**Kick-off: 80 L crop spraying drone**

Contract sprayers and larger farms want to treat fields that are too wet, steep or small for a tractor. We will build them a folding, battery-electric spraying drone, about 1500 a year. It is a middle-priced working machine, so cost matters, but so do downtime and repair.

**Spraying**
- It carries 80 L and sprays 36 L/min over a swath of 5 m or more.
- The operator can change the drop size in flight. Nothing may drip once the spray is off.
- A 50 mm hose can fill it from either side.

**Flight**
- Take-off mass stays under 150 kg with the full 80 L, so that it remains in its licence class.
- Full thrust is at least 1.6 times the full weight.
- It can hover for 5 minutes fully loaded.
- It detects obstacles ahead, follows the terrain and sends video to the pilot.

**Size and handling**
- Ready to fly, with its rotors turning, it stays within 3.7 x 3.7 m and 1.0 m high.
- It folds by hand, without tools, into 1.5 x 1.5 m for a pickup bed.
- One person changes the battery without tools. The pack weighs no more than 18 kg.
- A damaged blade can be changed in the field with ordinary hand tools.

**Environment**
- It works in its own spray, in dust and in rain, and is hosed down daily. Sealing is to IP65.
- It lands on rough ground with a full tank. Take twice its weight as the landing load.

Processes and suppliers are open. Please come back with a layout, the loads behind it, and an honest list of what falls short.

The designer's answer:

**What 150 kg asks of the rotors**

At the mass limit the aircraft weighs 150 x 9.81 = 1470 N. The size limit decides how much air I can move. In a 3.7 m square, four rotors with 80 mm between their tips can be about 1.8 m across and sweep 10.3 m². Six can be only 1.2 m and sweep 6.9 m². Hover power falls with the root of the area, so six rotors need about 22% more, plus two more arms to fold. Four win. The price is that a quadcopter can't lose a motor and stay up. So the flight controller must be set to keep it inside a mapped fence, and nobody may be inside that or in a margin round it as wide as it can fall. That width is still to be worked out, and the changes that I call for below aren't in the model yet. Its release waits for them all.

I settle on 1600 mm rotors on a 2380 mm diagonal. Their centres are 1683 mm apart, so the tips clear by 83 mm and the whole is 3283 mm square.

**Torque at the blades**

I set full thrust at 700 N a rotor. I estimate 46 N m at 2140 rpm for that. Hover needs 368 N, and torque follows thrust: 46 x 368 / 700 = 24 N m. A direct-drive outer-rotor motor rated at 30 N m, with a 60 N m peak, covers both. A smaller motor with a reducer would add gears and seals to maintain in the spray.

Two 6005 bearings sit at the ends of a hollow cast column and carry a 25 mm shaft. The cast cover is also a fan, which draws air up through the stator.

Each blade swings on a stainless sleeve between two 7075 bars, so it folds without tools. Its 6.3 kN pull goes through two spigots of 39 mm² each: 6300 / 78 = 80 MPa. One spanner changes a blade, because a slot holds the bolt's head.

**Heavy things in the middle**

The tank could fill the middle of the frame, with the battery behind it. But 15.4 kg placed 0.35 m aft makes 53 N m, which the rotors would have to balance throughout the flight. So the battery drops into the middle of a square frame and the tank lies under it, between the legs. Both are within 25 mm of the rotors' centre.

The frame is a ring of 25 x 60 x 2 mm 6061 box beams with lighter rails below. Four die-cast corner nodes join the beams and take the arms.

**Arms that fold with their cables connected**

Plug-in arms would pack small, but each would need a 175 A connector that is opened on every trip. I fold the arms sideways instead, by 130 degrees, and lead the cables through the joint. The fold is 575 mm from the centre, so full thrust bends it with 700 x 0.615 = 430 N m.

- The fork's two lugs are 74 mm apart between their middles. If they take all of that moment, each carries 5.8 kN. The 12 mm pin is hardened 420 stainless, because I estimate 450 MPa of bending in it.
- On the other side a sprung hook catches an eccentric in a hand lever. The lever goes 10 degrees past centre and then blocks the hook. A set screw takes up wear.
- The outer tube is carbon, 60 x 2 mm. Where it leaves the fork it sees 700 x 0.53 = 371 N m on 5110 mm³, or 73 MPa.
- The inner tube is 6061, 60 x 2.5 mm. At the node it sees 700 x 0.885 = 620 N m on 6230 mm³, or 99 MPa. Both tubes are bolted through top and bottom, where bending is greatest, so the stress at the holes and their fatigue must still be worked out.

**A tank that is shaped by its neighbours**

The tank holds 83 L. It has shoulders outside the frame for two fillers, lobes fore and aft, and a funnel to one outlet. At 1500 a year I mould it rotationally in HDPE with a 3.2 mm wall. Blow moulding would be faster, but needs a dearer tool. Threads are closed bosses welded into the wall, so no screw opens a leak. Four extruded saddles spread the load: 785 N over 4 x 70 x 100 mm is 0.03 MPa.

**Drop size set by disc speed**

With pressure nozzles, drop size changes with flow. Spinning discs set it mainly by speed, so I use four, at 9 L/min each. Hung under the rear motors, they would need hoses through the arm folds. I put them on two 25 mm booms, which have their own hinges on the landing gear. The hose passes under the hinge pin and stays connected. Each disc has a solenoid valve beside it, because the impeller pumps leak when stopped.

**Standing on rough ground**

Two bent 32 x 2 mm tubes form the legs and skids. At twice the weight each foot takes 735 N, 226 mm outboard of the leg's top. If the cross braces, 348 mm lower, hold all of that, each end pulls 735 x 226 / 348 = 477 N. On rough ground two feet may take it all, which doubles these forces to 1470 N and 955 N. Legs, sockets and clamps must be worked out for that. The braces sit in split moulded clamps with a bolt through the tube.

**Processes at 1500 aircraft**

- Arm, motor and node castings come to 6000 a year each. They are A380 die castings with draft, thin walls and pockets. Only fits, mating faces and holes are machined.
- Clamps, boxes and controller lids are moulded in glass-filled nylon, the tank's lids in glass-filled polypropylene, and the nose in ASA.
- Sheet brackets are laser-cut 5052, and straight members are sawn and drilled tube.
- Motors' windings and magnets, battery, pumps, valves, sensors, blades and carbon tube are bought.

**720 A, and keeping the wet out**

Full thrust draws about 175 A for each motor and 720 A in all. The battery connector takes 500 A continuously and 1000 A for 10 s. Loaded hover takes about 320 A, so each arm's 16 mm² cores carry 80 A, or 5 A/mm². Two loose turns inside each arm give the length that folding draws out.

The canopy only sheds spray. Behind it the bus bars and the power board have gasketed boxes of their own, as has the spray board under the tank. Each motor controller is a sealed cast case on its arm.

**Building and servicing it**

The tank is built and leak-tested first, and the landing gear closes round it. The frame, with its electronics, is lowered on top. Complete arms are pinned on, then the booms. Blades go on last, after the motors have been tested.

A boom comes off at its pin, with one plug and one hose coupling. The outlet strainer drops out once its tee is off. There is no shut-off valve above it, so the tank must be drained first. A valve must go there, so that a full tank can't pour over the mechanic. The outlet ends only 75 mm over the ground, so the valve and, after it, the strainer must lie flat behind it, with new suction hoses.

**Check against the brief**

- **80 L in the tank:** met, 83 L.
- **Under 150 kg with 80 L:** missed. The limit leaves 70 kg for the dry aircraft. My parts add up to about 72.8 kg without cables, so it may lift about 77 L, less the cables' weight. So 2.8 kg, the cables' weight and what my other changes add must come off. The arms' 9 m of 16 mm² leads alone hold 1.3 kg of copper, so the thin castings can't give it all: frame, tank and landing gear must be lightened too, and the strength of each has to be worked out again.
- **36 L/min:** to be tested. Two pumps rated at 18 L/min each just reach it, with no margin. The pressure lost in hoses and valves must be worked out first, and stronger pumps chosen if it costs flow.
- **5 m swath:** to be tested. The outer discs are 1.7 m apart, and the rotor wash must do the rest.
- **Drop size and no drips:** disc speed is adjustable and each disc has its valve; both results are to be tested. At 9 L/min the discs' 0.06 N m motors hold only about 2500 rpm, so fine drops need a lighter flow. At 36 L/min they would take stronger disc motors; I have yet to ask the buyer whether they are wanted there.
- **Filling from either side:** met, through two openings of 104 x 214 mm.
- **1.6 times the weight in thrust:** 2800 / 1470 = 1.9 by calculation; to be tested.
- **5 minutes loaded:** 34 Ah / 320 A = 6.4 minutes to empty, and 5.1 with a fifth in reserve. This is tight and to be tested.
- **Obstacles, terrain and video:** front radar, terrain radar and camera are fitted; to be tested in flight.
- **Ready to fly:** met, 3.28 m square and about 0.88 m high.
- **Folded:** met, about 1.3 m square, by hand.
- **Battery:** met, 15.4 kg, with two hand-pulled latches.
- **Blade change:** met, with one spanner.
- **IP65:** missed at the motors, the rest to be tested. The connector's live contacts cross a 2 mm gap under the pack, where spray would reach them. A ring of 3 mm foam, glued to the pack, closes the gap round them, squeezed by (3 - 2) / 3 = 33%. The motors are open to the spray and rely on their windings' insulation. Their stators and lead joints must be sealed in resin, and their cooling worked out.
- **Landing at twice the weight:** to be tested, on two feet as well, once the gear's strength is worked out.
- **Middle price:** not costed. Parts, tools and assembly must be priced before release.

Two more hazards stay open. There is no stop button on board. The battery's switch cuts every rail, but a remote stop that opens it isn't in the model yet. That must be added. So must a button in the switch's enable lead, for work on the aircraft while its rotors stand still, since nobody can safely reach in under turning ones.

The arms have no branch fuses, since one that blows would drop the aircraft. Fuses must be added all the same, with a rating worked out to blow only on a short, since that arm is lost anyway and its cables could burn.

design.py (build123d, millimetres) builds the pieces and their assembly, and ends with product, the parts list, where each made piece names the folder of its shop programs. Its other words: bodies: what moves as one, the first standing still; joins: how the copies of a body hold; joints: a tree, each at 0 in the pose drawn; stops: copies that meet at the end of a range; springs: their two ends; cables: drawn only; order: each copy with the way it comes from, and how far; show: about six seconds of the product at work; slings: cloth or cord fast to two bodies; bends: pressed aside as the other moves; carries: the load of its use; yearly: how many are made in a year; spec: the ratings, loads, sizes and flows of such a product; drives: what moves each axis; tools: tool points with their payload; balances: it walks, flies, swims or balances. Part 1 of 6:

FILE: design.py
"""Folding 80 L spraying quadcopter. The nose points to -y; an arm's own x runs outward from the middle of the frame."""

import functools
import math
from collections import defaultdict, namedtuple

from build123d import *


# ---------------------------------------------------------------- sizes
# Arms
WHEELBASE = 2380
REACH = WHEELBASE / 2
ARM_Z = 715
ARM_ANGLES = {"front left": 315, "rear left": 45, "rear right": 135, "front right": 225}
ROTOR_ANGLES = {"front left": 48, "rear left": 131, "rear right": 21, "front right": 137}
TUBE = 60
TUBE_SOCKET = TUBE + 0.2  # leaves a glue line
ROOT_WALL, ARM_WALL = 2.5, 2
CABLE_BORE, LINER_SINK = 52, 0.3
ROOT_START = 235

# Fold: the knuckle on the root tube, the fork on the arm tube
FOLD_X, PIVOT_Y, FOLD_FACE = 575, -40, 14
FOLD_ANGLE = 130
HINGE_HALF, TONGUE_HALF, LUG_IN, LUG_OUT, COLLAR_HALF = 33.5, 29, 30.1, 44, 46
SOCKET_D, WAIST_D, BOLT_SEAT = 67, 59, 35
KNUCKLE_END, KNUCKLE_FLOOR, KNUCKLE_BOLT = -135, -76, -100
FORK_END, FORK_FLOOR, FORK_BOLT, FORK_WEB = 85, 22, 50, 20
PIN, BUSH, BUSH_LONG = 12, 14, 12
LEVER_AT, CATCH_AT = (-95, 45), (2, 45)
LEVER_HALF, EAR_HALF, LEVER_PIN, CATCH_PIN = 8, 15, 8, 10
LEVER_OPEN, HOOK_IN, ANVIL, ANVIL_LONG = 10, 22, 8, 16
CAM_R, CAM_THROW, PAST_CENTRE, CAM_HALF = 9, 1.5, 10, 29.9
LOCK_FREE, LOCK_OPEN = 90, 133
HANDLE_LONG, HANDLE_TOP, HANDLE_WALL, HANDLE_NOTCH, HANDLE_RIB = 80, 26, 2.5, 45, 50
FOLD_LEADS = [(-14, 5), (-14, -5), (-11, 14)]  # plus, minus and signal cross the fold on the pivot's side: y, z
SPRING_U, SPRING_FLOOR, SPRING_D, SPRING_WIRE, SPRING_FREE = -16, 7, 10, 1.4, 24.5  # holds the lever shut against 6 g
SPRING_FITTED = LEVER_AT[1] - HINGE_HALF + SPRING_FLOOR
BUFFER_X, BUFFER_LONG, BUFFER_SIZE = 695, 20, (TUBE + 6, 3.75)

# Motor mount and motor; heights are over the arm's axis
MOUNT_HALF, MOUNT_R, MOUNT_TOP, MOUNT_FLANGE = 46, 33, 50, 44
MOUNT_BOLTS = (-36, 36)
MOTOR_BOLTS = [(x, y) for x in (-30, 30) for y in (-38.5, 38.5)]
CAP_SCREWS = [(-22, 38), (22, 38)]
CAP_T = 2
PILOT = 56
BASE_R, BASE_TOP, COLUMN_R, COLUMN_TOP = 79.5, 59, 27.5, 97
STATOR_R, STATOR_Z, TEETH, POLES = 71, (67, 95), 36, 42
RING_R, RING_IN, RING_Z = 79, 76.5, (60, 102)
COVER_R, COVER_UNDER, COVER_TOP = 89.5, 107, 112
VANES, VANE_START, VANE_T, FAN_ROOF = 18, 43, (3, 7), 109.5  # radial, so that they serve both ways of turning
SHAFT, BEARING_D, BEARING_W = 25, 47, 12  # 6005-2RS
SEAT_R = BEARING_D / 2 + 0.02  # for retaining compound: a warm aluminium seat would lose a press fit
RETAINER_BOLTS = [(-6.5, 0), (6.5, 0)]
BEARING_Z = (53, COLUMN_TOP - BEARING_W)
HUB_BOLTS = [(x, y) for x in (-15, 15) for y in (-15, 15)]

# Rotor
ROTOR_D, BLADE_PIVOT = 1600, 55
JOURNAL, SLEEVE_SPIGOT, SPIGOT_SINK = 15, 11, 4  # the blade's sleeve
BLADE_BOLT, BOLT_LONG, BOLT_FLATS, BOLT_HEAD, BOLT_SINK = 8, 45, 13, 5.3, 6.5  # ISO 4014
CAMBER = 0.05  # of the chord: 380 N a rotor at 1600 rpm, and 740 N for 49 N m at 2200
CLAMP_TOP, CLAMP_HALF, ROOT_T, ROOT_R, BAR_T = 126, 20, 14, 18, 9
BAR_Z = CLAMP_TOP + ROOT_T + 2
BLADE_Z = CLAMP_TOP + 1 + ROOT_T / 2
STOP_X, BLADE_SWING = (27, BLADE_PIVOT - ROOT_R - 0.3), 91
BLADE_ROWS = [  # from the pivot: distance, leading edge, chord, thickness, pitch
    (30, 16, 32, 12, 0), (55, 19, 42, 14, 7), (95, 30, 78, 14, 14), (150, 39, 110, 13, 15), (230, 40, 114, 11, 15),
    (350, 36, 100, 9, 13), (480, 29, 82, 7, 10.5), (600, 21, 63, 5, 8.5), (690, 12, 46, 3.5, 7.5), (ROTOR_D / 2 - BLADE_PIVOT, -6, 20, 2, 7)]

# Speed controller
ESC_X, ESC_HALF, ESC_SIDE, ESC_TOP = 978, 75, 44, 62
SADDLE_T, STRAP_T, STRAP_W, STRAP_EAR = 1.5, 1.5, 20, 39.5
STRAP_X = (-46, 46)
ESC_BOLTS = [(x, y) for x in STRAP_X for y in (-STRAP_EAR, STRAP_EAR)]
ESC_Z = TUBE / 2 + SADDLE_T
ESC_FLOOR = ESC_Z + 3
ESC_INLET, INLET_D, ESC_COLLAR = -20, 30, 1.4
INLET_BORES = [(-2.5, -6, 9), (-2.5, 6, 9), (7.5, 0, 4)]  # plus, minus, signal: x, y, diameter
INLET_CONE = [(12, -11.5), (14, 6.5)]  # the gland's seat: radius, height over the case's floor
GRIP_Z, GRIP_T, GRIP_SCREWS = 8, 3, [(ESC_INLET + x, 0) for x in (-21.5, 21.5)]  # the cable clamp
TERMINAL_Z, LUG_REACH, LUG_BARREL, SIGNAL_X, SIGNAL_TOP = 28, 17, 12, 14, 21
TERMINALS = [(ESC_INLET + x, y + math.copysign(LUG_REACH, y)) for x, y, _ in INLET_BORES[:2]]
PHASES, PHASE_Z, PHASE_HOLE = (-10, 0, 10), 45, 8

# Frame
CORNER, SHOULDER, SPIGOT = 185, 60, 36
BEAM_W, BEAM_H, BEAM_WALL = 25, 60, 2
BEAM_HALF = CORNER - SHOULDER
NODE_HALF, NODE_TIP = 35, 305
COLLAR_T, COLLAR_SCREWS = 2, [(y, z) for y in (-27, 27) for z in (-27, 27)]
BEAM_BOLT, SLEEVE_D = 98, 12
RAIL_H, RAIL_TOP, RAIL_WALL = 35, 668, 1.5
ROOT_BOLTS = (250, 283)
WING_BOLT = (137, 185)
ANTENNA_AT = (171, 207)
BEAM_TOP, BEAM_UNDER = ARM_Z + BEAM_H / 2, ARM_Z - BEAM_H / 2

# Landing gear: each leg frame lies in a plane that leans outward; p runs along y in it and q upward
BODY_Y = -22
LEG, LEG_WALL, LEG_BEND = 32, 2, 85
LEG_X, LEG_Z, LEG_P = 162, 640, 184
LEAN, SPLAY = 20, 16.5
SKID_RISE, SKID_SLOPE = 75, 33
SLEEVE, SLEEVE_SHOULDER, SLEEVE_END, LEG_BOLTS = 21, 56, 85, (14, 42)
BRACE, BRACE_WALL, STOUT_WALL, BRACE_Z, CROSS_Y = 25, 1.5, 2, 292, 206
CLAMP_WALL, CLAMP_GAP, TEE_BRANCH, BRACE_PIN = 3, 0.25, 52, 40
SHUT_OFF = 3.3  # the lean of a face where a tube leaves a moulded half

# Booms and atomizers
BOOM_KNEE, BOOM_SWEEP = 80, 45
BRACKET_END, BRACKET_HIGH, BRACKET_COLLAR = 58, 16.5, (-29.5, 26)  # the collar: place along the brace, radius
BOOM_PIN, BOOM_FOLD, BOOM_HUB, BOOM_TONGUE, BOOM_LUG = (78, 28), 120, 15, 11, 17.5  # the pin: aft of the leg, outboard of the brace
BOOM_FACE, BOOM_START, BOOM_BOLT, BOOM_MOUTH, BOOM_SOCKET = 33, 37, 62, 80, 32
ATOMIZERS_AT, ATOMIZER_LEAN = (416, 758), 14
ELBOW_BOLTS, NECK_BOLT, NECK_END = (-58, -12), 72, 88
HOUSING_R, HOUSING_END, DISC_R, VALVE_X, VALVE_BOSS = 22, 141, 39, -36, 10
FEED_D = 6  # 9 L/min at 5 m/s

# Tank, about its own middle: sharp cores, each with a skin that rounds it
TANK_R, LOBE_R, FLANK_R, FUNNEL_R, TANK_COVE, TANK_WALL = 10, 20, 34, 60, 8, 3.2
TANK_TOP, SHOULDER_X, TANK_FLANK = (190, 476), (248, 445), [(421, 407), (292, 342)]
TANK_PLAN = [(226, 172, 30), (330, 132, 240), (421, 124)]
LOBE_SIDE = [(-278, 463), (-312, 431), (-250, 394), (290, 394), (346, 431), (312, 463)]
LOBE_FRONT = [(176, 463), (192, 431), (186, 394)]
FUNNEL_TOP, FUNNEL_LOW = (174, 130, 340), (34, 56, 200)
NOTCH_Z, STEP_Z = 373, 358
CRADLE_GAP, CRADLE_T, CRADLE_TOP, LEDGES = 1.5, 2.7, 302, (226, 262)
LID_X, LID_Z, LID_TILT = 378, 517, 10
NECK, FILLER = (68, 123), (104, 214)
LID_HALF, LID_WALL, LID_SKIRT, GASKET_T = (88, 144), 2.5, 27, 8
GASKET_GAP, NECK_TOP, VENT_HOLE = 2.5, -3, 16
LID_TOP = GASKET_GAP + LID_WALL
LID_PIN, LID_OPEN, LID_BOSSES, LID_BAR_TOP = (-106, -16), 100, (-45, 50, 68), 22
KEEPER_Z = 467
INSERT_D, INSERT_RIM, INSERT_FLANGE = 12, 20, 1.5
PUMP_UP, PUMP_OFF, PUMP_BOLT = 45, 58, 37
TEE_Z = 94
BOX_Y, BOX_BOLT, METER_X = -262, 82, 148
BED_Y, BED_LONG, BED_TAB, BED_LIP, BED_T = 100, 100, 36, 34, 2

# Nose: two faceted cores, rounded by NOSE_R and CHEEK_R, each given by the corners of its left half
NOSE_R, CHEEK_R, NOSE_COVE, NOSE_WALL, SEAM_Z, NOSE_TOP = 6, 12, 3, 2.5, 698, 832
SPINE = [(60, -374, SEAM_Z), (80, -320, SEAM_Z), (80, -150, SEAM_Z), (54, -341, 790), (48, -258, NOSE_TOP - NOSE_R), (56, -155, NOSE_TOP - NOSE_R),
         (62, -330, 651), (70, -230, 651), (70, -165, 651)]
CHEEKS = [(30, -348, SEAM_Z), (130, -311, SEAM_Z), (154, -240, SEAM_Z), (120, -164, SEAM_Z), (26, -332, 772), (123, -298, 763), (146, -240, 748), (114, -168, 762),
          (26, -262, 808), (32, -167, 812), (96, -240, 788), (96, -168, 786), (26, -310, 684), (118, -277, 684), (136, -240, 684), (106, -180, 684)]
WINDOW_W, WINDOW_Z = 88, (707, 777)
DECK_T, DECK_FRONT, DECK_BOLT = 4, -325, 40
DECK_Z = BEAM_UNDER - DECK_T
POSTS_AT = [(x, -208) for x in (-40, 40)]
TRAY_BOSSES = [(x, y) for x in (-96, 96) for y in (-268, -226)]
CHIN_HALF, CHIN_Z, CHIN_T, CHIN_FRONT = 54, DECK_Z - 45, 1.5, -352
CHIN_POSTS = [(x, y) for x in (-42, 42) for y in (-305, -232)]
CAMERA_Z, RADAR_Z, ALTIMETER_Y, RADAR_DIP, SENSOR_BOLT = 660, 738, -300, 40, 22
BOARD_Y, BOARD_SIZE, BOARD_T = -256, (150, 72), 1.6
BOARD_CORNER, BOARD_HOLE, FUSE_PEG = 3, 3.2, (-52, 4, 2.4)  # the fuse holder's peg: x, y, diameter
BOARD_HOLES = [(x, y) for x in (-69, 69) for y in (-30, 30)]
BOARD_RISE, HEADROOM, SHELF_T, PAD_T, AVIONICS_WALL = 8, 50, 2, 6, 2.5  # a mated XT60 and its cable's bend take 49
SHELF_Z = BEAM_UNDER + BOARD_RISE + BOARD_T + HEADROOM
MODULE_Z, MODULE_DEEP = SHELF_Z + SHELF_T + PAD_T, 50
MODULES = {"Flight controller": (-22, 80, 22), "Radio": (42, 40, 20)}  # x, long, high
MODULE_SOCKETS = {"Flight controller": {"rear right": (-21, 7), "battery": (-7, 7), "flight controller": (7, 7), "CAN flight controller": (21, 7),
                                        "front right": (-21, -7), "rear left": (-7, -7), "front left": (7, -7), "to radio": (21, -7)},
                  "Radio": {"radio": (-7, 7), "video": (7, 7), "to flight controller": (0, -7)}}
PORT_THREAD, PORT_HIGH, PORT_PLUG = 8, 6, (10, 25)  # M8 x 1
DECK_GLANDS, SHELF_GLAND, SHELF_VENT, LINK_AT = {"Feed": (-8, -211), "Sensor": (13, -211)}, (0, -213), (-20, -209), (-92, -247)
REAR_LINK_X, LINK_LONG, COAX_Z = -66, 100, 733
LEG_TIES = (130, 270)
POWER_SOCKETS = {"battery": (-52, 24), "spray rail": (-55.6, -16), "flight controller": (-30, 28), "radio": (42, 22), "front radar": (42, 10), "altimeter": (56, 22), "camera": (56, 10),
                 "CAN flight controller": (42, -2), "CAN spray board": (56, -2), "right lamp": (42, -16), "left lamp": (56, -16)}
SPRAY_SOCKETS = {"spray rail": (0, -23), "CAN": (-28, 24), "right flow": (-15, 25), "level": (-2, 25), "left flow": (11, 25)}
DRIVE_SOCKET_X, DRIVE_SOCKET_Y, VALVE_SOCKET, LAMP_SOCKET = 41, {"inner": -13.5, "pump": 0, "outer": 13.5}, (32, -24), (0, -13)
SPRAY_SIZE, SPRAY_HOLES = (96, 60), [(x, y) for x in (-43, 43) for y in (-25, 25)]
LAMP_X, LAMP_SIZE, LAMP_Z, LAMP_BOLT = 372, (80, 44), 643, 14
LINER_SIZE, LINER_R = (TUBE + 3, 2.25), TUBE / 2 + 1.2
LEDS = [(x, y) for y in (-8.5, 8.5) for x in (-24, -8, 8, 24)]
LAMP_SCREWS, LAMP_BOARD, LAMP_BOARD_HOLES = [(-36.5, 0), (36.5, 0)], (64, 36), [(-16, 0), (16, 0)]

# Battery and supply
BATTERY_Y, BATTERY_HALF, BATTERY_Z, LEDGE_Z = -16, (146, 102), (490, 825), 785
SEAT_BOLT, PLUNGER_Z = 24, 765
LIMITER, SEAT_GRIP, SOCKET_GRIP, WASHER_T = (6.6, 10), 30, 15, 1.6  # a steel sleeve takes each bolt's preload past the plastic
BUS_Y, BUS_Z, BUS_T, BUS_STUD, BUS_BOLT = -148, (726, 704), 4, 72, 18
BUS_BOX_HALF, BUS_BOX_Y, BUS_BOX_Z, BUS_WALL, BUS_COLLAR = 106, (-172, -128), (684, BEAM_TOP), 2.5, 1.4
STEM_HALF, STEM_FRONT, STEM_SCREWS = 36, -168, [(0, -159), (24, -159)]
GUARD_T, GUARD_SCREWS = 3, [(x, z) for x in (-101, -43, 43, 101) for z in (BUS_BOX_Z[0] + 5, BUS_BOX_Z[1] - 5)]
TAP_X, TAP_RISE, TAP_LONG, TAP_HOLE = 52, (7, 2.5), (32, 14), 7  # the nose's feed: a fuse on the plus bar, a lug on the minus bar
SIGNAL_Z = 738

# Die castings
DRAFT, CORE_DRAFT, STOCK = 1.5, 2, 0.5  # outside, in pockets, and what is left on a face for the cutter

UP, DOWN = (0, 0, 1), (0, 0, -1)
EAST, WEST, AFT, FORE = (1, 0, 0), (-1, 0, 0), (0, 1, 0), (0, -1, 0)
PLAN, SIDE, END = Plane.XY, Plane.XZ, Plane.YZ
PITCH = {3: 0.5, 4: 0.7, 5: 0.8, 6: 1, 8: 1.25, 10: 1.5, 12: 1.75}
TAP_DRILL = {3: 2.5, 4: 3.3, 5: 4.2, 6: 5, 8: 6.8, 10: 8.5, 12: 10.2}


# ---------------------------------------------------------------- features
def sin(angle):
    return math.sin(math.radians(angle))


def cos(angle):
    return math.cos(math.radians(angle))


def tan(angle):
    return math.tan(math.radians(angle))


def outline(corners):
    """A face through corners (x, y) or (x, y, radius)."""
    if sum(a[0] * b[1] - a[1] * b[0] for a, b in zip(corners, [*corners[1:], corners[0]])) < 0:
        corners = corners[::-1]
    points, ends, edges = [Vector(*c[:2]) for c in corners], [], []
    for k, (corner, p) in enumerate(zip(corners, points)):
        if len(corner) < 3:
            ends.append((p, p))
            continue
        a, b = (points[k - 1] - p).normalized(), (points[(k + 1) % len(points)] - p).normalized()
        half, r = a.get_angle(b) / 2, corner[2]
        ends.append((p + a * (r / tan(half)), p + b * (r / tan(half))))
        edges.append(Edge.make_three_point_arc(ends[-1][0], p + (a + b).normalized() * (r / sin(half) - r), ends[-1][1]))
    edges += [Edge.make_line(u[1], v[0]) for u, v in zip(ends, ends[1:] + ends[:1]) if (u[1] - v[0]).length > 1e-6]
    return Face(Wire(edges))


def both_x(half):
    """Half an outline, closed by its mirror image in x."""
    return [*half, *[(-c[0], *c[1:]) for c in half[::-1]]]


def both_y(half):
    """Half an outline, closed by its mirror image in y."""
    return [*half, *[(c[0], -c[1], *c[2:]) for c in half[::-1]]]


def oblong(x0, x1, y0, y1, r=None):
    return [(x, y, r) if r else (x, y) for x, y in ((x0, y0), (x1, y0), (x1, y1), (x0, y1))]


def prism(corners, plane=PLAN, start=-1000, end=1000, mode=Mode.ADD, taper=0):
    """Extrudes an outline between two offsets of its plane."""
    side = math.copysign(1, end - start)
    base = Plane(plane.offset(start).origin, x_dir=plane.x_dir, z_dir=plane.z_dir * side)
    return extrude(base * outline([(c[0], side * c[1], *c[2:]) for c in corners]), amount=abs(end - start), dir=base.z_dir, taper=taper, mode=mode)


def rod(at, along, d, length, mode=Mode.ADD):
    add(Solid.make_cylinder(d / 2, length, Plane(at, z_dir=along)), mode=mode)


def cone(at, along, d, length, draft=DRAFT):
    """A boss or a core pin, which narrows from its root."""
    return Solid.make_cone(d / 2, d / 2 - length * tan(draft), length, Plane(at, z_dir=along))


def drafted(corners, plane, parting, *ends, draft=DRAFT):
    """An outline that is widest on the parting, and narrows toward each end."""
    for end in ends:
        prism(corners, plane, parting, end, taper=draft)


def core_pins(at, mouth, d, depth, draft=CORE_DRAFT):
    """A pin from each half of the die, where a hole along z is finished later."""
    return [cone((*at[:2], side * mouth), (0, 0, -side), d, depth, draft) for side in (1, -1)]


def pockets(corners, mouth, floor, r=1, draft=CORE_DRAFT):
    """The same pocket above and below a parting at z = 0."""
    add([punch(corners, PLAN, side * mouth, side * floor, r, draft) for side in (1, -1)], mode=Mode.SUBTRACT)


def punch(corners, plane, mouth, floor, r=1, draft=CORE_DRAFT):
    """The steel that forms a pocket: drafted, with a rounded tip."""
    with BuildPart() as steel:
        prism(corners, plane, mouth, floor, taper=draft)
        if r:
            fillet(steel.faces().sort_by(Axis(plane.origin, plane.z_dir))[-1 if floor > mouth else 0].edges(), r)
    return steel.part


def socket_core(at, along, d, depth):
    """Leaves stock in a tube's seat, for the boring head."""
    return cone(at, along, d - 2 * STOCK + 0.2, depth - STOCK, 1.3)


def machined(casting, holes):
    with BuildPart() as part:
        add(casting)
        cut_holes(holes)
    return part.part


def hexagon(flats, z0, z1, mode=Mode.ADD, plane=PLAN):
    prism([(flats / 2 / cos(30) * cos(a), flats / 2 / cos(30) * sin(a)) for a in range(0, 360, 60)], plane, z0, z1, mode)


def turned(profile, mode=Mode.ADD):
    """Revolves corners (radius, z) about z."""
    return revolve(SIDE * outline(profile), Axis.Z, mode=mode)


def ring(bore, d, z0, z1):
    with BuildPart() as part:
        turned(oblong(bore / 2, d / 2, z0, z1))
    return part.part


# kind: "drill", "ream", "tap" and "bore" go through; "blind" and "blind tap" end in the drill's point; "seat", "pocket" and "sunk" have a flat floor
Bore = namedtuple("Bore", "at along d depth kind lead", defaults=("drill", 0))


def hole_tool(h):
    r = h.d / 2
    profile = [(0, 0), *([(r + h.lead, 0), (r, h.lead)] if h.lead else [(r, 0)]), (r, h.depth)]
    if h.kind == "blind tap":
        r, deep = TAP_DRILL[h.d] / 2, h.depth + 3 * PITCH[h.d]
        profile += [(r, h.depth), (r, deep), (0, deep + r / tan(59))]
    else:
        profile += [(0, h.depth + (r / tan(59) if h.kind == "blind" else 0))]
    return Plane(h.at, z_dir=h.along) * Solid.revolve(SIDE * outline(profile), 360, Axis.Z)


def cut_holes(holes):
    for h in holes:
        add(hole_tool(h), mode=Mode.SUBTRACT)


# A sheet's bend: the middle line of its allowance from a to b, with the flange on its left; a positive angle folds up
Bend = namedtuple("Bend", "a b angle radius")
Blank = namedtuple("Blank", "flat t bends place", defaults=((), Plane.XY))


def k_factor(radius, t):
    return 0.38 if radius <= t else 0.43 if radius <= 3 * t else 0.5


def allowance(angle, radius, t):
    return math.radians(abs(angle)) * (radius + k_factor(radius, t) * t)


def fold(blank):
    """The blank with its flanges folded; the bends are listed from the outermost inward."""
    t, rest, solids = blank.t, blank.flat, []
    for bend in blank.bends:
        a, b, width = Vector(*bend.a), Vector(*bend.b), allowance(bend.angle, bend.radius, t)
        along, span = (b - a).normalized(), (b - a).length
        line = Plane(a, x_dir=along, z_dir=UP)
        zone = (rest & line * outline(oblong(0, span, -width / 2, width / 2))).faces()
        flange = (rest & line * outline(oblong(-400, span + 400, width / 2, 900))).faces()
        flange = [f for f in flange if any(f.distance_to(z) < 1e-4 for z in zone)]
        carried = [(s, e) for s, e in solids if any(f.distance_to(e) < 1e-4 for f in flange)]
        hinge = Axis(a - line.y_dir * (width / 2) + Vector(0, 0, t + bend.radius if bend.angle > 0 else -bend.radius), along)
        moved = [s.translate(line.y_dir * -width).rotate(hinge, bend.angle) for s in [*(Solid.extrude(f, (0, 0, t)) for f in flange), *(s for s, _ in carried)]]
        section = Face.extrude(Edge.make_line(a - line.y_dir * (width / 2), b - line.y_dir * (width / 2)), (0, 0, t))
        curve = Solid.revolve(section, abs(bend.angle), hinge if bend.angle > 0 else hinge.reverse())
        solids = [item for item in solids if not any(item[0] is s for s, _ in carried)] + [(s, zone[0]) for s in (curve, *moved)]
        rest = rest.cut(*zone, *flange)
    with BuildPart() as sheet:
        add([blank.place * s for s in [*(Solid.extrude(f, (0, 0, t)) for f in rest.faces()), *(s for s, _ in solids)]])
    return sheet.part


def flat(corners, holes=(), windows=()):
    """A sheet's flat: its outline less round holes (x, y, d) and windows."""
    with BuildSketch() as sketch:
        add(outline(corners))
        for x, y, d in holes:
            with Locations((x, y)):
                Circle(d / 2, mode=Mode.SUBTRACT)
        for window in windows:
            add(outline(window), mode=Mode.SUBTRACT)
    return sketch.sketch.face()


def sheet_piece(blank, holes=()):
    with BuildPart() as part:
        add(fold(blank))
        cut_holes(holes)
    return part.part


def tube_piece(d, wall, x0, x1, holes=()):
    with BuildPart() as part:
        rod((x0, 0, 0), (1, 0, 0), d, x1 - x0)
        rod((x0, 0, 0), (1, 0, 0), d - 2 * wall, x1 - x0, Mode.SUBTRACT)
        cut_holes(holes)
    return part.part


def hose_piece(points, d, bore, radius):
    """Straights between the points, with a bend at each corner."""
    points = [Vector(p) for p in points]
    edges, at = [], points[0]
    for before, p, after in zip(points, points[1:], points[2:]):
        a, b = (before - p).normalized(), (after - p).normalized()
        half = a.get_angle(b) / 2
        start, end = p + a * (radius / tan(half)), p + b * (radius / tan(half))
        edges += [Edge.make_line(at, start), Edge.make_three_point_arc(start, p + (a + b).normalized() * (radius / sin(half) - radius), end)]
        at = end
    with BuildPart() as part:
        with BuildSketch(Plane(points[0], z_dir=points[1] - points[0])):
            Circle(d / 2)
            Circle(bore / 2, mode=Mode.SUBTRACT)
        sweep(path=Wire([*edges, Edge.make_line(at, points[-1])]))
    return part.part


def box_piece(w, h, wall, half, holes):
    with BuildPart() as part:
        prism(oblong(-w / 2, w / 2, -h / 2, h / 2, wall), END, -half, half)
        prism(oblong(wall - w / 2, w / 2 - wall, wall - h / 2, h / 2 - wall), END, mode=Mode.SUBTRACT)
        cut_holes(holes)
    return part.part


def grown(core, r):
    """A faceted core with a skin of thickness r, which rounds its edges."""
    return core.solid().offset_3d([], r, kind=Kind.ARC)


# ---------------------------------------------------------------- arm and fold
ROOT_END, ARM_START, ARM_END = FOLD_X + KNUCKLE_FLOOR, FOLD_X + FORK_FLOOR, REACH + MOUNT_HALF
ROOT_TUBE_HOLES = [Bore((x - ROOT_START, 0, TUBE / 2), DOWN, 6.6, TUBE) for x in (*ROOT_BOLTS, FOLD_X + KNUCKLE_BOLT)]
ARM_TUBE_HOLES = [*[Bore((x - ARM_START, 0, TUBE / 2), DOWN, 6.6, TUBE) for x in (FOLD_X + FORK_BOLT, *(REACH + b for b in MOUNT_BOLTS))],
                  Bore((ESC_X + ESC_INLET - ARM_START, 0, TUBE / 2), DOWN, INLET_D, 10)]


def make_root_tube():
    return tube_piece(TUBE, ROOT_WALL, 0, ROOT_END - ROOT_START, ROOT_TUBE_HOLES)


def make_arm_tube():
    """Stock carbon tube, which its supplier cuts and drills."""
    return tube_piece(TUBE, ARM_WALL, 0, ARM_END - ARM_START, ARM_TUBE_HOLES)


KNUCKLE_HOLES = [
    Bore((KNUCKLE_END, 0, 0), EAST, TUBE_SOCKET, KNUCKLE_FLOOR - KNUCKLE_END, "seat", 0.8),
    Bore((0, PIVOT_Y, TONGUE_HALF), DOWN, BUSH, 2 * TONGUE_HALF, "ream", 0.5),
    Bore((*LEVER_AT, EAR_HALF), DOWN, LEVER_PIN, 2 * EAR_HALF, "ream", 0.5),
    Bore((KNUCKLE_BOLT, 0, BOLT_SEAT), DOWN, 6.6, 2 * BOLT_SEAT)]
KNUCKLE_NOSE = PIVOT_Y - 12


def knuckle_cores():
    """The tube's seat, the cable way, a relief in the face beside the bush, and the slot in which the latch lever lies."""
    slot = LEVER_HALF + 0.1 + 30 * tan(1)
    return [socket_core((KNUCKLE_END, 0, 0), EAST, TUBE_SOCKET, KNUCKLE_FLOOR - KNUCKLE_END), cone((FOLD_FACE, 0, 0), WEST, CABLE_BORE, FOLD_FACE - KNUCKLE_FLOOR + STOCK, 1.1),
            punch(oblong(PIVOT_Y + 6.5, PIVOT_Y + 11, -9, 9, 2), END, FOLD_FACE, FOLD_FACE - 6, 1, 3),
            punch(oblong(LEVER_AT[0] - 27, LEVER_AT[0] + 43, -slot, slot), SIDE, -HINGE_HALF - 30, -HINGE_HALF, 0, 1)]


def knuckle_collar():
    """A band round the socket, which rises into a hollow hood over the bolt's head and one over its nut."""
    plan = lambda inset: both_y([(KNUCKLE_END + 1 + inset, 13 - inset * 0.6, 8 - inset), (KNUCKLE_BOLT - 8, 25 - inset, 20 - inset), (KNUCKLE_BOLT + 14, 25 - inset, 12 - inset), (KNUCKLE_FLOOR + 4 - inset, 12 - inset * 0.4, 8 - inset)])
    with BuildPart() as part:
        drafted(plan(0), PLAN, 0, COLLAR_HALF, -COLLAR_HALF, draft=CORE_DRAFT)
        prism(both_y([(KNUCKLE_END, 35), (KNUCKLE_BOLT - 4, COLLAR_HALF, 20), (KNUCKLE_BOLT + 13, COLLAR_HALF, 10), (KNUCKLE_FLOOR + 5, 37)]), SIDE, mode=Mode.INTERSECT)
        revolve(outline([(KNUCKLE_BOLT - 18, 0), (KNUCKLE_BOLT - 18, 32), (KNUCKLE_BOLT - 13, 35.5, 3), (KNUCKLE_BOLT + 12, 35.5, 3), (KNUCKLE_BOLT + 17, 32), (KNUCKLE_BOLT + 17, 0)]), Axis.X)
        pockets(plan(4), COLLAR_HALF, 22)
    return part.part


@functools.cache
def knuckle_casting():
    flank = lambda y: FOLD_FACE - (y - PIVOT_Y + FOLD_FACE * tan(FOLD_ANGLE / 2)) * tan(180 - FOLD_ANGLE)
    x, y = LEVER_AT
    with BuildPart() as part:
        drafted([(flank(-22), -22, 2), (flank(KNUCKLE_NOSE), KNUCKLE_NOSE, 6), (FOLD_FACE - 7, KNUCKLE_NOSE, 4), (FOLD_FACE + 1, PIVOT_Y + 1, 4), (FOLD_FACE + 1, -8, 2), (-34, -8, 2)], PLAN, 0, TONGUE_HALF, -TONGUE_HALF, draft=1)
        pockets([(-36, -23, 2.5), (-24, -30, 2.5), (10.5, -30, 2.5), (10.5, -12, 2.5), (-31, -12, 2.5)], TONGUE_HALF, 12)
        pockets([(-31, -28.5, 2), (-10, -46, 2), (-10, -35), (-2.5, -28.5, 2)], TONGUE_HALF, 2, 0, 1.8)
        add([knuckle_collar(), *[cone((KNUCKLE_BOLT, 0, 0), way, 16, BOLT_SEAT) for way in (UP, DOWN)]])
        drafted(oblong(FOLD_FACE - 5, FOLD_FACE + 3, -18, HINGE_HALF - 0.5, 1), PLAN, 0, TONGUE_HALF - 5, 5 - TONGUE_HALF)
        waist = [(KNUCKLE_END, 0), (KNUCKLE_END, SOCKET_D / 2 - 0.5), (KNUCKLE_FLOOR + 6, SOCKET_D / 2 - 0.5, 10), (KNUCKLE_FLOOR + 16, WAIST_D / 2, 10), (FOLD_FACE, WAIST_D / 2), (FOLD_FACE, 0)]
        revolve(outline(waist), Axis.X)
        drafted(oblong(x - 26, x + 42, 24, HINGE_HALF + 1.5, 2), PLAN, 0, LEVER_HALF + 3, -LEVER_HALF - 3)
        drafted([(x - 23, 24, 2), (x + 23, 24, 2), (x + 7, y + 10, 9), (x - 7, y + 10, 9)], PLAN, 0, EAR_HALF, -EAR_HALF)
        split(bisect_by=END.offset(FOLD_FACE), keep=Keep.BOTTOM)
        add([*knuckle_cores(), *core_pins((0, PIVOT_Y), TONGUE_HALF, BUSH - 2 * STOCK, TONGUE_HALF - 1, 1.8)], mode=Mode.SUBTRACT)
    return part.part


def make_knuckle():
    """The fixed half of the fold: a collar, a waist and the pivot's boss. Its flank lies against the fork's face when the arm is folded. Full thrust bends the waist with 50 MPa."""
    return machined(knuckle_casting(), KNUCKLE_HOLES)


FORK_HOLES = [
    Bore((FORK_END, 0, 0), WEST, TUBE_SOCKET, FORK_END - FORK_FLOOR, "seat", 0.8),
    Bore((0, PIVOT_Y, LUG_OUT), DOWN, PIN, 2 * LUG_OUT, "ream", 0.5),
    Bore((*CATCH_AT, LUG_OUT), DOWN, CATCH_PIN, 2 * LUG_OUT, "ream", 0.5),
    Bore((FORK_BOLT, 0, BOLT_SEAT), DOWN, 6.6, 2 * BOLT_SEAT)]
LUG_TIP, FORK_SIDES = -46, (PIVOT_Y - 13, CATCH_AT[1] + 11)


def fork_cores():
    """The tube's seat with the cable way, and the gap between the lugs, which is open beside the web for the hook."""
    with BuildPart() as gap:
        prism(oblong(FORK_SIDES[0] - 6, FORK_SIDES[1] + 6, 0.3 - LUG_IN, LUG_IN - 0.3), END, LUG_TIP - 2, FORK_WEB + 2, taper=1.2)
        prism([(FOLD_FACE - STOCK, -80), (FOLD_FACE - STOCK, HINGE_HALF - 0.5), (FORK_WEB + 4, HINGE_HALF + 0.2), (FORK_WEB + 4, -80)], mode=Mode.SUBTRACT)
    seat = socket_core((FORK_END, 0, 0), WEST, TUBE_SOCKET, FORK_END - FORK_FLOOR)
    return [seat.fuse(cone((FORK_FLOOR + 1, 0, 0), WEST, CABLE_BORE + 0.3, FORK_FLOOR + 1 + STOCK - FOLD_FACE, 1)), gap.part]


@functools.cache
def fork_casting():
    low, high = FORK_SIDES
    with BuildPart() as gusset:
        drafted([(FOLD_FACE, low), (FORK_WEB + 14, low, 6), (FORK_END - 14, -27, 2), (FORK_END - 14, -10), (FOLD_FACE, -10)], PLAN, 0, LUG_OUT, -LUG_OUT, draft=1)
        prism(both_y([(0, LUG_OUT - 2), (FORK_WEB, LUG_OUT - 2), (FORK_END - 12, 10)]), SIDE, mode=Mode.INTERSECT)
        pockets([(FORK_WEB, low + 4, 3), (FORK_WEB + 13, low + 4, 3), (FORK_END - 25, -30.5, 3), (FORK_END - 25, -14, 3), (FORK_WEB, -14, 3)], LUG_OUT, 2, draft=1.5)
    with BuildPart() as part:
        drafted([(LUG_TIP, -12, 8), (-8, low, 14), (FORK_WEB, low), (FORK_WEB, high, 12), (-8, high, 12), (LUG_TIP, 22, 8)], PLAN, 0, LUG_OUT, -LUG_OUT, draft=1)
        drafted([(FOLD_FACE, -22), (FORK_END - 8, -11, 8), (FORK_END - 8, 11, 8), (FOLD_FACE, 22)], PLAN, 0, LUG_OUT, -LUG_OUT)
        prism(both_y([(LUG_TIP - 1, 36), (-15, LUG_OUT), (FORK_WEB + 6, LUG_OUT), (FORK_END - 7, 36)]), SIDE, mode=Mode.INTERSECT)
        add(gusset.part)
        pockets([(-41, -10, 4), (-10.5, -45.5, 2), (-10.5, -29.5, 10), (10.5, -29.5, 10), (10.5, -49.5, 2), (16.5, -49.5, 2), (16.5, 50, 2), (11, 50, 2), (11, 36, 8.5), (-7, 36, 8.5), (-7, 51, 2), (-41, 20, 4)], LUG_OUT, LUG_IN + 4, draft=3)
        pockets(both_y([(FORK_WEB, 17.5, 4), (FORK_END - 12, 8, 5)]), LUG_OUT, 26, draft=3)
        rod((FOLD_FACE, 0, 0), EAST, SOCKET_D - 1, FORK_END - FOLD_FACE)
        add([cone((FORK_BOLT, 0, 0), way, 16, BOLT_SEAT) for way in (UP, DOWN)])
        for at, d in (((0, PIVOT_Y), PIN), (CATCH_AT, CATCH_PIN)):
            add(core_pins(at, LUG_OUT, d - 2 * STOCK, LUG_OUT - LUG_IN, 3), mode=Mode.SUBTRACT)
        add(fork_cores(), mode=Mode.SUBTRACT)
    return part.part


def make_fork():
    """The moving half of the fold: two lugs carry the flight moment to the pin, and a crest and a gusset lead it into the socket."""
    with BuildPart() as part:
        add(fork_casting())
        prism([(-60, -70), (FOLD_FACE, -70), (FOLD_FACE, HINGE_HALF), (FORK_WEB + 1, HINGE_HALF), (FORK_WEB + 1, 70), (-60, 70)], PLAN, -LUG_IN, LUG_IN, Mode.SUBTRACT)
        cut_holes(FORK_HOLES)
    return part.part


CATCH_U = CATCH_AT[0] - LEVER_AT[0]
CAM_X, CAM_Y = CAM_THROW * cos(PAST_CENTRE), -CAM_THROW * sin(PAST_CENTRE)
ANVIL_U, HANDLE_UNDER = CATCH_U + CAM_X + CAM_R, CAM_Y + CAM_R
HOOK_U, TOE_U = ANVIL_U + 1, CATCH_U + HANDLE_RIB + 5
LEVER_HOLES = [Bore((0, 0, LEVER_HALF), DOWN, LEVER_PIN + 0.1, 2 * LEVER_HALF, "ream", 0.3),
               Bore((SPRING_U, -11, 0), (0, 1, 0), SPRING_D + 1, 11 + SPRING_FLOOR, "pocket"),
               Bore((TOE_U, 0, 0), (-1, 0, 0), ANVIL + 0.5, TOE_U - ANVIL_U - ANVIL_LONG, "pocket"),
               Bore((ANVIL_U + ANVIL_LONG, 0, 0), (-1, 0, 0), ANVIL, ANVIL_LONG - 1, "tap")]


def make_latch_lever():
    """Snaps over the cam as the arm opens, and holds it even with the handle up; the set screw in its nose sets the draw and takes up wear."""
    belly, back = HINGE_HALF - LEVER_AT[1], Vector(HOOK_U - 24, 21)
    heel = [(u, (belly - u * sin(LEVER_OPEN)) / cos(LEVER_OPEN)) for u in (-24, -8)]
    rest = Vector(CATCH_U, 0) + Vector(HANDLE_NOTCH, HANDLE_TOP).rotate(Axis.Z, LOCK_OPEN)
    waist = back + (rest - back) * ((10 - back.Y) / (rest.Y - back.Y))
    with BuildPart() as part:
        prism([*heel, (14, heel[1][1], 8), (24, belly), (40, belly), (56, -3, 10), (HOOK_U - 36, -3, 8), (HOOK_U - 21, 11, 8), (HOOK_U, 11, 3.5), (HOOK_U, -7, 1), (HOOK_U + 10, -7, 2), (HOOK_U + 34, 4.5, 10),
               (TOE_U, 4.5, 1), (TOE_U, 8, 1), (HOOK_U + 28, 8, 10), (HOOK_U + 6, back.Y, 12), (back.X, back.Y, 20), (waist.X, 10, 20), (-24, 10, 5)], PLAN, -LEVER_HALF, LEVER_HALF)
        cut_holes(LEVER_HOLES)
    return part.part


HANDLE_HOLES = [Bore((0, 0, CAM_HALF), DOWN, CATCH_PIN, 2 * CAM_HALF, "ream")]
HANDLE_PLANE, HANDLE_FOOT_X = Plane((0, 0, 0), x_dir=EAST, z_dir=AFT), BUFFER_X - FOLD_X - CATCH_AT[0]
HANDLE_TIP = HANDLE_FOOT_X + 7


HANDLE_BEHIND = [(12, -12), (15, HANDLE_TOP + 4), (HANDLE_LONG, HANDLE_TOP + 4), (HANDLE_LONG, -12)]  # the box, behind the eccentric


def handle_room():
    cheek, side, under = CAM_HALF - 6, CAM_HALF - 5 - HANDLE_WALL, HANDLE_TOP - HANDLE_WALL
    with BuildPart() as room:
        add(punch(both_y([(0, cheek), (16, cheek, 8), (26, cheek + 3, 8), (HANDLE_LONG - HANDLE_WALL, side, 4)]), HANDLE_PLANE, -CAM_R - 2, under, 1, DRAFT))
        prism(HANDLE_BEHIND, mode=Mode.INTERSECT)
        prism([(HANDLE_LONG, under - 8), (HANDLE_LONG - 9, under + 1), (HANDLE_LONG, under + 1)], mode=Mode.SUBTRACT)
    return room.part


def handle_cores():
    return [cone((0, 0, side * CAM_HALF), (0, 0, -side), CATCH_PIN - 2 * STOCK, CAM_HALF - 1, CORE_DRAFT) for side in (1, -1)]


@functools.cache
def handle_casting():
    heel, under = CAM_X - CAM_R - 1, HANDLE_TOP - HANDLE_WALL
    with BuildPart() as part:
        drafted(both_y([(heel - 1, CAM_HALF), (22, CAM_HALF, 30), (HANDLE_LONG, CAM_HALF - 5, 6)]), HANDLE_PLANE, CAM_Y, HANDLE_TOP + 1, -CAM_R - 1)
        prism([(heel, CAM_Y), (heel + 3, -CAM_R, 7), (12, -CAM_R, 10), (44, CAM_Y), (HANDLE_LONG + 1, CAM_Y), (HANDLE_LONG + 1, HANDLE_TOP - 7), (HANDLE_LONG - 7, HANDLE_TOP, 5), (6, HANDLE_TOP, 5), (heel + 1, 8, 7)], mode=Mode.INTERSECT)
        with BuildPart(mode=Mode.SUBTRACT):
            prism(both_y([(-12, CAM_HALF - 7.6), (CAM_Y, CAM_HALF - 8), (HANDLE_TOP + 4, CAM_HALF - 7)]), END, -20, 16)
            prism(HANDLE_BEHIND, mode=Mode.SUBTRACT)
        add([handle_room(), punch(oblong(8, HANDLE_NOTCH, -LEVER_HALF - 1.5, LEVER_HALF + 1.5, 1), HANDLE_PLANE, HANDLE_TOP, under - 1, 0, 3)], mode=Mode.SUBTRACT)
        drafted(oblong(HANDLE_RIB - 0.5, HANDLE_RIB + 3, 4.5 - CAM_HALF, CAM_HALF - 4.5), HANDLE_PLANE, under + 0.5, HANDLE_UNDER, draft=CORE_DRAFT)
        rod((CAM_X, CAM_Y, 4 - CAM_HALF), UP, 2 * CAM_R - 0.02, 2 * CAM_HALF - 8)
        drafted(both_y([(HANDLE_LONG - 2, 14), (HANDLE_TIP, 9, 3)]), HANDLE_PLANE, CAM_Y, 4)
        add(cone((HANDLE_FOOT_X, CAM_Y, 0), FORE, 7, CAM_Y + CATCH_AT[1] - BUFFER_SIZE[0] / 2, 3))
        add(handle_cores(), mode=Mode.SUBTRACT)
    return part.part


def make_latch_handle():
    """A box with an eccentric between its cheeks. It draws the hook by 1.2, which clamps the fork to the knuckle with 1.5 kN, and stops past centre with its foot on the buffer. Its rib then lies over the hook's toe, so that the hook can't lift."""
    return machined(handle_casting(), HANDLE_HOLES)


FOLD_PIN_GROOVE = (9, 1.3)  # DIN 6799
FOLD_PIN_PROFILE = [(PIN / 2 - 0.8, -3.6), (PIN / 2 - 0.015, -2.8), (PIN / 2 - 0.015, 2 * LUG_OUT + 0.3), (9, 2 * LUG_OUT + 0.3), (9, 2 * LUG_OUT + 2.3), (8.5, 2 * LUG_OUT + 2.8)]


def make_fold_pin():
    """Hardened to 42 HRC and ground: full thrust bends it with 450 MPa."""
    with BuildPart() as part:
        turned([(0, FOLD_PIN_PROFILE[0][1]), *FOLD_PIN_PROFILE, (0, FOLD_PIN_PROFILE[-1][1])])
        turned(oblong(FOLD_PIN_GROOVE[0] / 2, PIN, -FOLD_PIN_GROOVE[1], 0), Mode.SUBTRACT)
    return part.part


def make_latch_spring():
    return ring(SPRING_D - 2 * SPRING_WIRE, SPRING_D, 0, SPRING_FITTED)


def make_latch_buffer():
    """A rubber band on the arm tube, under the handle's tip."""
    return tube_piece(*BUFFER_SIZE, -BUFFER_LONG / 2, BUFFER_LONG / 2)


# ---------------------------------------------------------------- motor mount and motor
MOUNT_UNDER, MOUNT_KEEL, MOUNT_END = MOUNT_TOP - 7, MOUNT_R + 0.8, 6
MOUNT_HOLES = [
    Bore((-MOUNT_HALF, 0, 0), EAST, TUBE_SOCKET, 2 * MOUNT_HALF, "bore", 0.8),
    Bore((0, 0, MOUNT_TOP), DOWN, PILOT + 0.05, 4, "seat", 0.5),
    *[Bore((x, y, MOUNT_TOP), DOWN, 6.6, MOUNT_TOP - MOUNT_UNDER) for x, y in MOTOR_BOLTS],
    *[Bore((x, 0, -MOUNT_KEEL), UP, 11, MOUNT_KEEL - MOUNT_R, "pocket") for x in MOUNT_BOLTS],
    *[Bore((x, 0, -MOUNT_R), UP, 6.6, 8) for x in MOUNT_BOLTS],
    *[Bore((x, 0, MOUNT_TOP), DOWN, 6, 22, "tap") for x in MOUNT_BOLTS],
    *[Bore((MOUNT_HALF, y, z), WEST, 4, MOUNT_END + 1, "tap") for y, z in CAP_SCREWS]]


def mount_cores():
    """Half of the tube's seat from each end; from above, the motor's face, the room under its pilot and the two bolts' holes."""
    with BuildPart() as top:
        add(cone((0, 0, MOUNT_TOP + 1), DOWN, PILOT - 2 * STOCK, 26, CORE_DRAFT))
        rod((-MOUNT_HALF, 0, 0), EAST, 2 * MOUNT_R + 0.5, 2 * MOUNT_HALF, Mode.SUBTRACT)
        add([cone((x, 0, MOUNT_TOP + 1), DOWN, 4.8, 19, CORE_DRAFT) for x in MOUNT_BOLTS])
        prism(oblong(-MOUNT_HALF, MOUNT_HALF, -MOUNT_FLANGE - 2, MOUNT_FLANGE + 2), PLAN, MOUNT_TOP + 0.3, MOUNT_TOP + 2)
    return [*[socket_core((side * MOUNT_HALF, 0, 0), (-side, 0, 0), TUBE_SOCKET, MOUNT_HALF + STOCK) for side in (1, -1)], top.part]


@functools.cache
def mount_casting():
    low, high = 12, MOUNT_UNDER - 0.7
    windows = [oblong(4 - MOUNT_HALF, -14.5, low, high, 2), oblong(-11.5, 11.5, low, high, 2), oblong(14.5, MOUNT_HALF - MOUNT_END, low, high, 2)]
    with BuildPart() as sides:
        add([punch(window, SIDE, side * MOUNT_R, side * 6, draft=1.5) for window in windows for side in (1, -1)])
        rod((-MOUNT_HALF, 0, 0), EAST, 2 * MOUNT_R + 0.5, 2 * MOUNT_HALF, Mode.SUBTRACT)
        rod((0, 0, 0), UP, PILOT + 4, MOUNT_TOP, Mode.SUBTRACT)
    half = [(MOUNT_R, 1 - MOUNT_R, 28), (MOUNT_R, high), (MOUNT_FLANGE, MOUNT_UNDER - 0.3), (MOUNT_FLANGE, MOUNT_TOP + 0.3)]
    with BuildPart() as part:
        prism([(0, -MOUNT_KEEL), *both_x(half)], END, -MOUNT_HALF, MOUNT_HALF)
        add([sides.part, *mount_cores()], mode=Mode.SUBTRACT)
    return part.part


def make_motor_mount():
    with BuildPart() as part:
        add(mount_casting())
        split(bisect_by=PLAN.offset(MOUNT_TOP), keep=Keep.BOTTOM)
        for side in (1, -1):
            prism(oblong(side * MOUNT_R, side * 60, MOUNT_UNDER - 1, MOUNT_UNDER), END, mode=Mode.SUBTRACT)
        cut_holes(MOUNT_HOLES)
    return part.part


def mount_cap_blank():
    return Blank(flat(both_x([(MOUNT_R - 2, -MOUNT_R, 29), (MOUNT_FLANGE - 2, MOUNT_TOP - 0.5, 2)]), [(y, z, 4.5) for y, z in CAP_SCREWS]), CAP_T, (), END)


def make_mount_cap():
    return sheet_piece(mount_cap_blank())


BASE_LOW, BASE_WEB, BASE_BORE_R, BASE_RIBS = MOUNT_TOP - 3, MOUNT_TOP + 3.5, 21.5, 6

BASE_UPPER = [(COLUMN_R - 0.8, COLUMN_TOP), (COLUMN_R, COLUMN_TOP - 0.8), (COLUMN_R, STATOR_Z[0]), (COLUMN_R + 4, STATOR_Z[0])]
BASE_LOWER = [(PILOT / 2 - 0.5, BASE_LOW), (PILOT / 2, BASE_LOW + 0.5), (PILOT / 2, MOUNT_TOP), (BASE_R - 1.5, MOUNT_TOP), (BASE_R, MOUNT_TOP + 1.5), (BASE_R, BASE_TOP + 1)]
BASE_UPPER_SEAT = [(BEARING_D / 2 + 0.5, COLUMN_TOP), (SEAT_R, COLUMN_TOP - 0.5), (SEAT_R, BEARING_Z[1]), (BASE_BORE_R - 1, BEARING_Z[1])]
BASE_LOWER_SEAT = [(BEARING_D / 2 + 0.5, BASE_LOW), (SEAT_R, BASE_LOW + 0.5), (SEAT_R, BEARING_Z[0] + BEARING_W), (BASE_BORE_R - 1, BEARING_Z[0] + BEARING_W)]
BASE_HOLES = [Bore((x, y, MOUNT_TOP), UP, 6, BASE_TOP - MOUNT_TOP, "tap") for x, y in MOTOR_BOLTS]


def base_core():
    """The lower bearing's pocket, as cast."""
    return cone((0, 0, BASE_LOW), UP, BEARING_D - 2 * STOCK, BASE_LOWER_SEAT[2][1] - STOCK - BASE_LOW, 2.3)


@functools.cache
def base_casting():
    under, shoulder, seat, rim = MOUNT_TOP - STOCK, STATOR_Z[0] + STOCK, BEARING_Z[1] + STOCK, BASE_R + STOCK
    with BuildPart() as part:
        turned([(0, BASE_LOW), (PILOT / 2 + STOCK, BASE_LOW), (PILOT / 2 + STOCK + 0.1, under), (rim + 0.3, under), (rim, BASE_TOP), (BASE_R - 2.5, BASE_TOP), (BASE_R - 2.8, BASE_WEB, 1),
                (COLUMN_R + 2.9, BASE_WEB, 1.5), (COLUMN_R + 2.5, shoulder), (COLUMN_R + 1, shoulder), (COLUMN_R + 0.3, COLUMN_TOP), (SEAT_R - STOCK, COLUMN_TOP), (SEAT_R - 1, seat),
                (BASE_BORE_R + 0.5, seat), (BASE_BORE_R - 0.3, BEARING_Z[0]), (0, BEARING_Z[0])])
        for k in range(BASE_RIBS):
            turn = Plane(Rot(0, 0, 360 * k / BASE_RIBS))
            add(punch([(r * cos(a), r * sin(a), round_) for r, a, round_ in ((56, -24, 6), (74.5, -25, 6), (75, -8, 30), (75, 8, 30), (74.5, 25, 6), (56, 24, 6), (57, 0, 30))], turn, BASE_WEB, under, 0, 4), mode=Mode.SUBTRACT)
            drafted(oblong(COLUMN_R, BASE_R - 1, -1.8, 1.8), turn.rotated((0, 0, 180 / BASE_RIBS)), BASE_WEB - 1, BASE_TOP - 0.5, draft=3)
        add([cone((x, y, BASE_WEB - 1), UP, 12.5, BASE_TOP - BASE_WEB + 1, 3) for x, y in MOTOR_BOLTS])
        add(base_core(), mode=Mode.SUBTRACT)
    return part.part


def make_motor_base():
    """A hollow column with a bearing pocket at each end, on a ribbed dish; the windows pass air, water and the phase leads."""
    with BuildPart() as part:
        add(base_casting())
        turned([*BASE_UPPER[:-1], (BASE_R, STATOR_Z[0]), *BASE_LOWER[-2::-1], *BASE_LOWER_SEAT, *BASE_UPPER_SEAT[::-1]], Mode.INTERSECT)
        cut_holes(BASE_HOLES)
    return part.part


def make_rotor_ring():
    with BuildPart() as part:
        turned([(RING_IN, RING_Z[0]), (RING_R, RING_Z[0]), (RING_R, RING_Z[1]), (RING_IN + 0.5, RING_Z[1]), (RING_IN, RING_Z[1] - 0.5)])
    return part.part


COVER_LOW, HUB_R = RING_Z[1] - 6, 29
COVER_REGISTER = [(RING_IN - 0.5, COVER_LOW), (RING_IN - 0.03, COVER_LOW + 0.5), (RING_IN - 0.03, RING_Z[1]), (COVER_R + 1, RING_Z[1])]
COVER_BORE = [(HUB_R + 3, COVER_UNDER), (SHAFT / 2 + 0.5, COVER_UNDER), (SHAFT / 2, COVER_UNDER + 0.5), (SHAFT / 2, COVER_TOP + 1)]
COVER_HOLES = [Bore((x, y, COVER_TOP), DOWN, 6.6, COVER_TOP - COVER_UNDER) for x, y in HUB_BOLTS]


@functools.cache
def cover_casting():
    """Gated in the middle, where the bore is cut afterwards."""
    (thin, thick), shoulder = (t / 2 + 0.3 for t in VANE_T), RING_Z[1] - STOCK
    with BuildPart() as vane:
        drafted(both_y([(HUB_R - 2, thin), (62, thin, 20), (72, thick, 10), (RING_R + 1, thick, 10), (COVER_R + 1, thin)]), PLAN, FAN_ROOF, COVER_LOW, draft=CORE_DRAFT)
    with BuildPart() as part:
        add([vane.part.rotate(Axis.Z, 360 * k / VANES) for k in range(VANES)])
        rod((0, 0, FAN_ROOF), UP, 2 * COVER_R + 4, COVER_TOP - FAN_ROOF)
        add(cone((0, 0, FAN_ROOF), DOWN, 2 * HUB_R, FAN_ROOF - COVER_UNDER + STOCK, 5))
        turned([(0, COVER_TOP), (COVER_R - 5, COVER_TOP), (COVER_R - 0.5, COVER_TOP - 1), (COVER_R, FAN_ROOF), (COVER_R - 0.4, shoulder), (RING_IN + 0.7, shoulder), (RING_IN + 0.4, COVER_LOW), (72.5, COVER_LOW),
                (72.2, RING_Z[1]), (VANE_START + 7, RING_Z[1]), (VANE_START + 2, COVER_UNDER + 0.5), (HUB_R + 3, COVER_UNDER + 0.5), (HUB_R + 1, COVER_UNDER - STOCK), (0, COVER_UNDER - STOCK)], Mode.INTERSECT)
    return part.part


def make_motor_cover():
    """A centrifugal fan under a closed roof. At 1600 rpm it makes 77 Pa, draws 11 L/s up through base and stator, and throws them out at the brim. A tooth under each vane is bonded in the ring."""
    with BuildPart() as part:
        add(cover_casting())
        turned([*COVER_REGISTER, (COVER_R + 1, COVER_TOP + 1), *COVER_BORE[::-1], (HUB_R + 3, COVER_LOW)], Mode.INTERSECT)
        cut_holes(COVER_HOLES)
    return part.part


SHAFT_END, SHAFT_TOP, FLANGE_R, FLANGE_Z = BEARING_Z[0] + 0.3, COVER_TOP + 5, 28, COLUMN_TOP + 3
SHAFT_LOWER = [(SHAFT / 2 - 0.8, SHAFT_END), (SHAFT / 2, SHAFT_END + 0.8), (SHAFT / 2, COLUMN_TOP), (15.5, COLUMN_TOP), (15.5, FLANGE_Z), (FLANGE_R, FLANGE_Z)]
SHAFT_UPPER = [(SHAFT / 2 - 0.6, SHAFT_TOP), (SHAFT / 2 - 0.02, SHAFT_TOP - 0.6), (SHAFT / 2 - 0.02, COVER_UNDER), (FLANGE_R, COVER_UNDER)]
SHAFT_BORE = Bore((0, 0, SHAFT_TOP), DOWN, 18, 40, "blind")
SHAFT_HOLES = [*[Bore((x, y, COVER_UNDER), DOWN, 6, COVER_UNDER - FLANGE_Z, "tap") for x, y in HUB_BOLTS], *[Bore((x, y, SHAFT_END), UP, 6, 14, "blind tap") for x, y in RETAINER_BOLTS]]


def make_motor_shaft():
    """Its flange takes the clamp's screws and throws water off the upper bearing; the clamp covers its hollow."""
    with BuildPart() as part:
        turned([(0, SHAFT_END), *SHAFT_LOWER, *SHAFT_UPPER[::-1], (0, SHAFT_TOP)])
        cut_holes([SHAFT_BORE, *SHAFT_HOLES])
    return part.part


SPACER_SIZE = (SHAFT + 0.2, 31, BEARING_Z[1] - BEARING_Z[0] - BEARING_W)
RETAINER_D, RETAINER_T = 31, 4
RETAINER_HOLES = [Bore((x, y, RETAINER_T), DOWN, 6.6, RETAINER_T) for x, y in RETAINER_BOLTS]


def make_bearing_spacer():
    return ring(*SPACER_SIZE[:2], 0, SPACER_SIZE[2])


def make_shaft_retainer():
    """Clamps both inner rings, and takes the thrust; its two screws can't be undone by either way of turning."""
    with BuildPart() as part:
        rod((0, 0, 0), UP, RETAINER_D, RETAINER_T)
        cut_holes(RETAINER_HOLES)
    return part.part


BLADE_CLAMP_HOLES = [
    Bore((0, 0, COVER_TOP), UP, SHAFT, 9, "seat", 0.5),
    *[Bore((x, y, CLAMP_TOP - 6), DOWN, 6.6, CLAMP_TOP - 6 - COVER_TOP) for x, y in HUB_BOLTS],
    *[Bore((x, y, CLAMP_TOP), DOWN, 11, 6, "pocket") for x, y in HUB_BOLTS],
    *[Bore((x, 0, CLAMP_TOP), DOWN, SLEEVE_SPIGOT, SPIGOT_SINK, "seat", 0.3) for x in (-BLADE_PIVOT, BLADE_PIVOT)],
    *[Bore((x, 0, CLAMP_TOP - SPIGOT_SINK), DOWN, BLADE_BOLT + 0.4, CLAMP_TOP - SPIGOT_SINK - COVER_TOP - BOLT_SINK) for x in (-BLADE_PIVOT, BLADE_PIVOT)]]
BAR_HALF = BLADE_PIVOT + CLAMP_HALF


def make_blade_clamp():
    """Two walls back the upper bar and stop the blades just past a right angle. A slot under each end holds a bolt's head by its flats, so that one spanner changes a blade."""
    with BuildPart() as part:
        prism(both_y(both_x([(BAR_HALF, CLAMP_HALF, CLAMP_HALF), (32, CLAMP_HALF, 10), (18, 29, 15)])), PLAN, COVER_TOP, CLAMP_TOP)
        for side in (1, -1):
            prism(oblong(side * STOP_X[0], side * STOP_X[1], -18, 18, 3), PLAN, CLAMP_TOP, BAR_Z)
            prism(oblong(side * BLADE_PIVOT - 11, side * BLADE_PIVOT + 11, -BOLT_FLATS / 2 - 0.1, BOLT_FLATS / 2 + 0.1, 5.5), PLAN, COVER_TOP, COVER_TOP + BOLT_SINK, Mode.SUBTRACT)
        cut_holes(BLADE_CLAMP_HOLES)
    return part.part


BLADE_BAR_HOLES = [Bore((x, 0, BAR_T), DOWN, SLEEVE_SPIGOT, BAR_T, "ream", 0.3) for x in (-BLADE_PIVOT, BLADE_PIVOT)]


def make_blade_bar():
    with BuildPart() as part:
        prism(oblong(-BAR_HALF, BAR_HALF, -CLAMP_HALF, CLAMP_HALF, CLAMP_HALF), PLAN, 0, BAR_T)
        prism(oblong(-40, 40, -11, 11, 8), PLAN, BAR_T - 4, BAR_T, Mode.SUBTRACT)
        cut_holes(BLADE_BAR_HOLES)
    return part.part
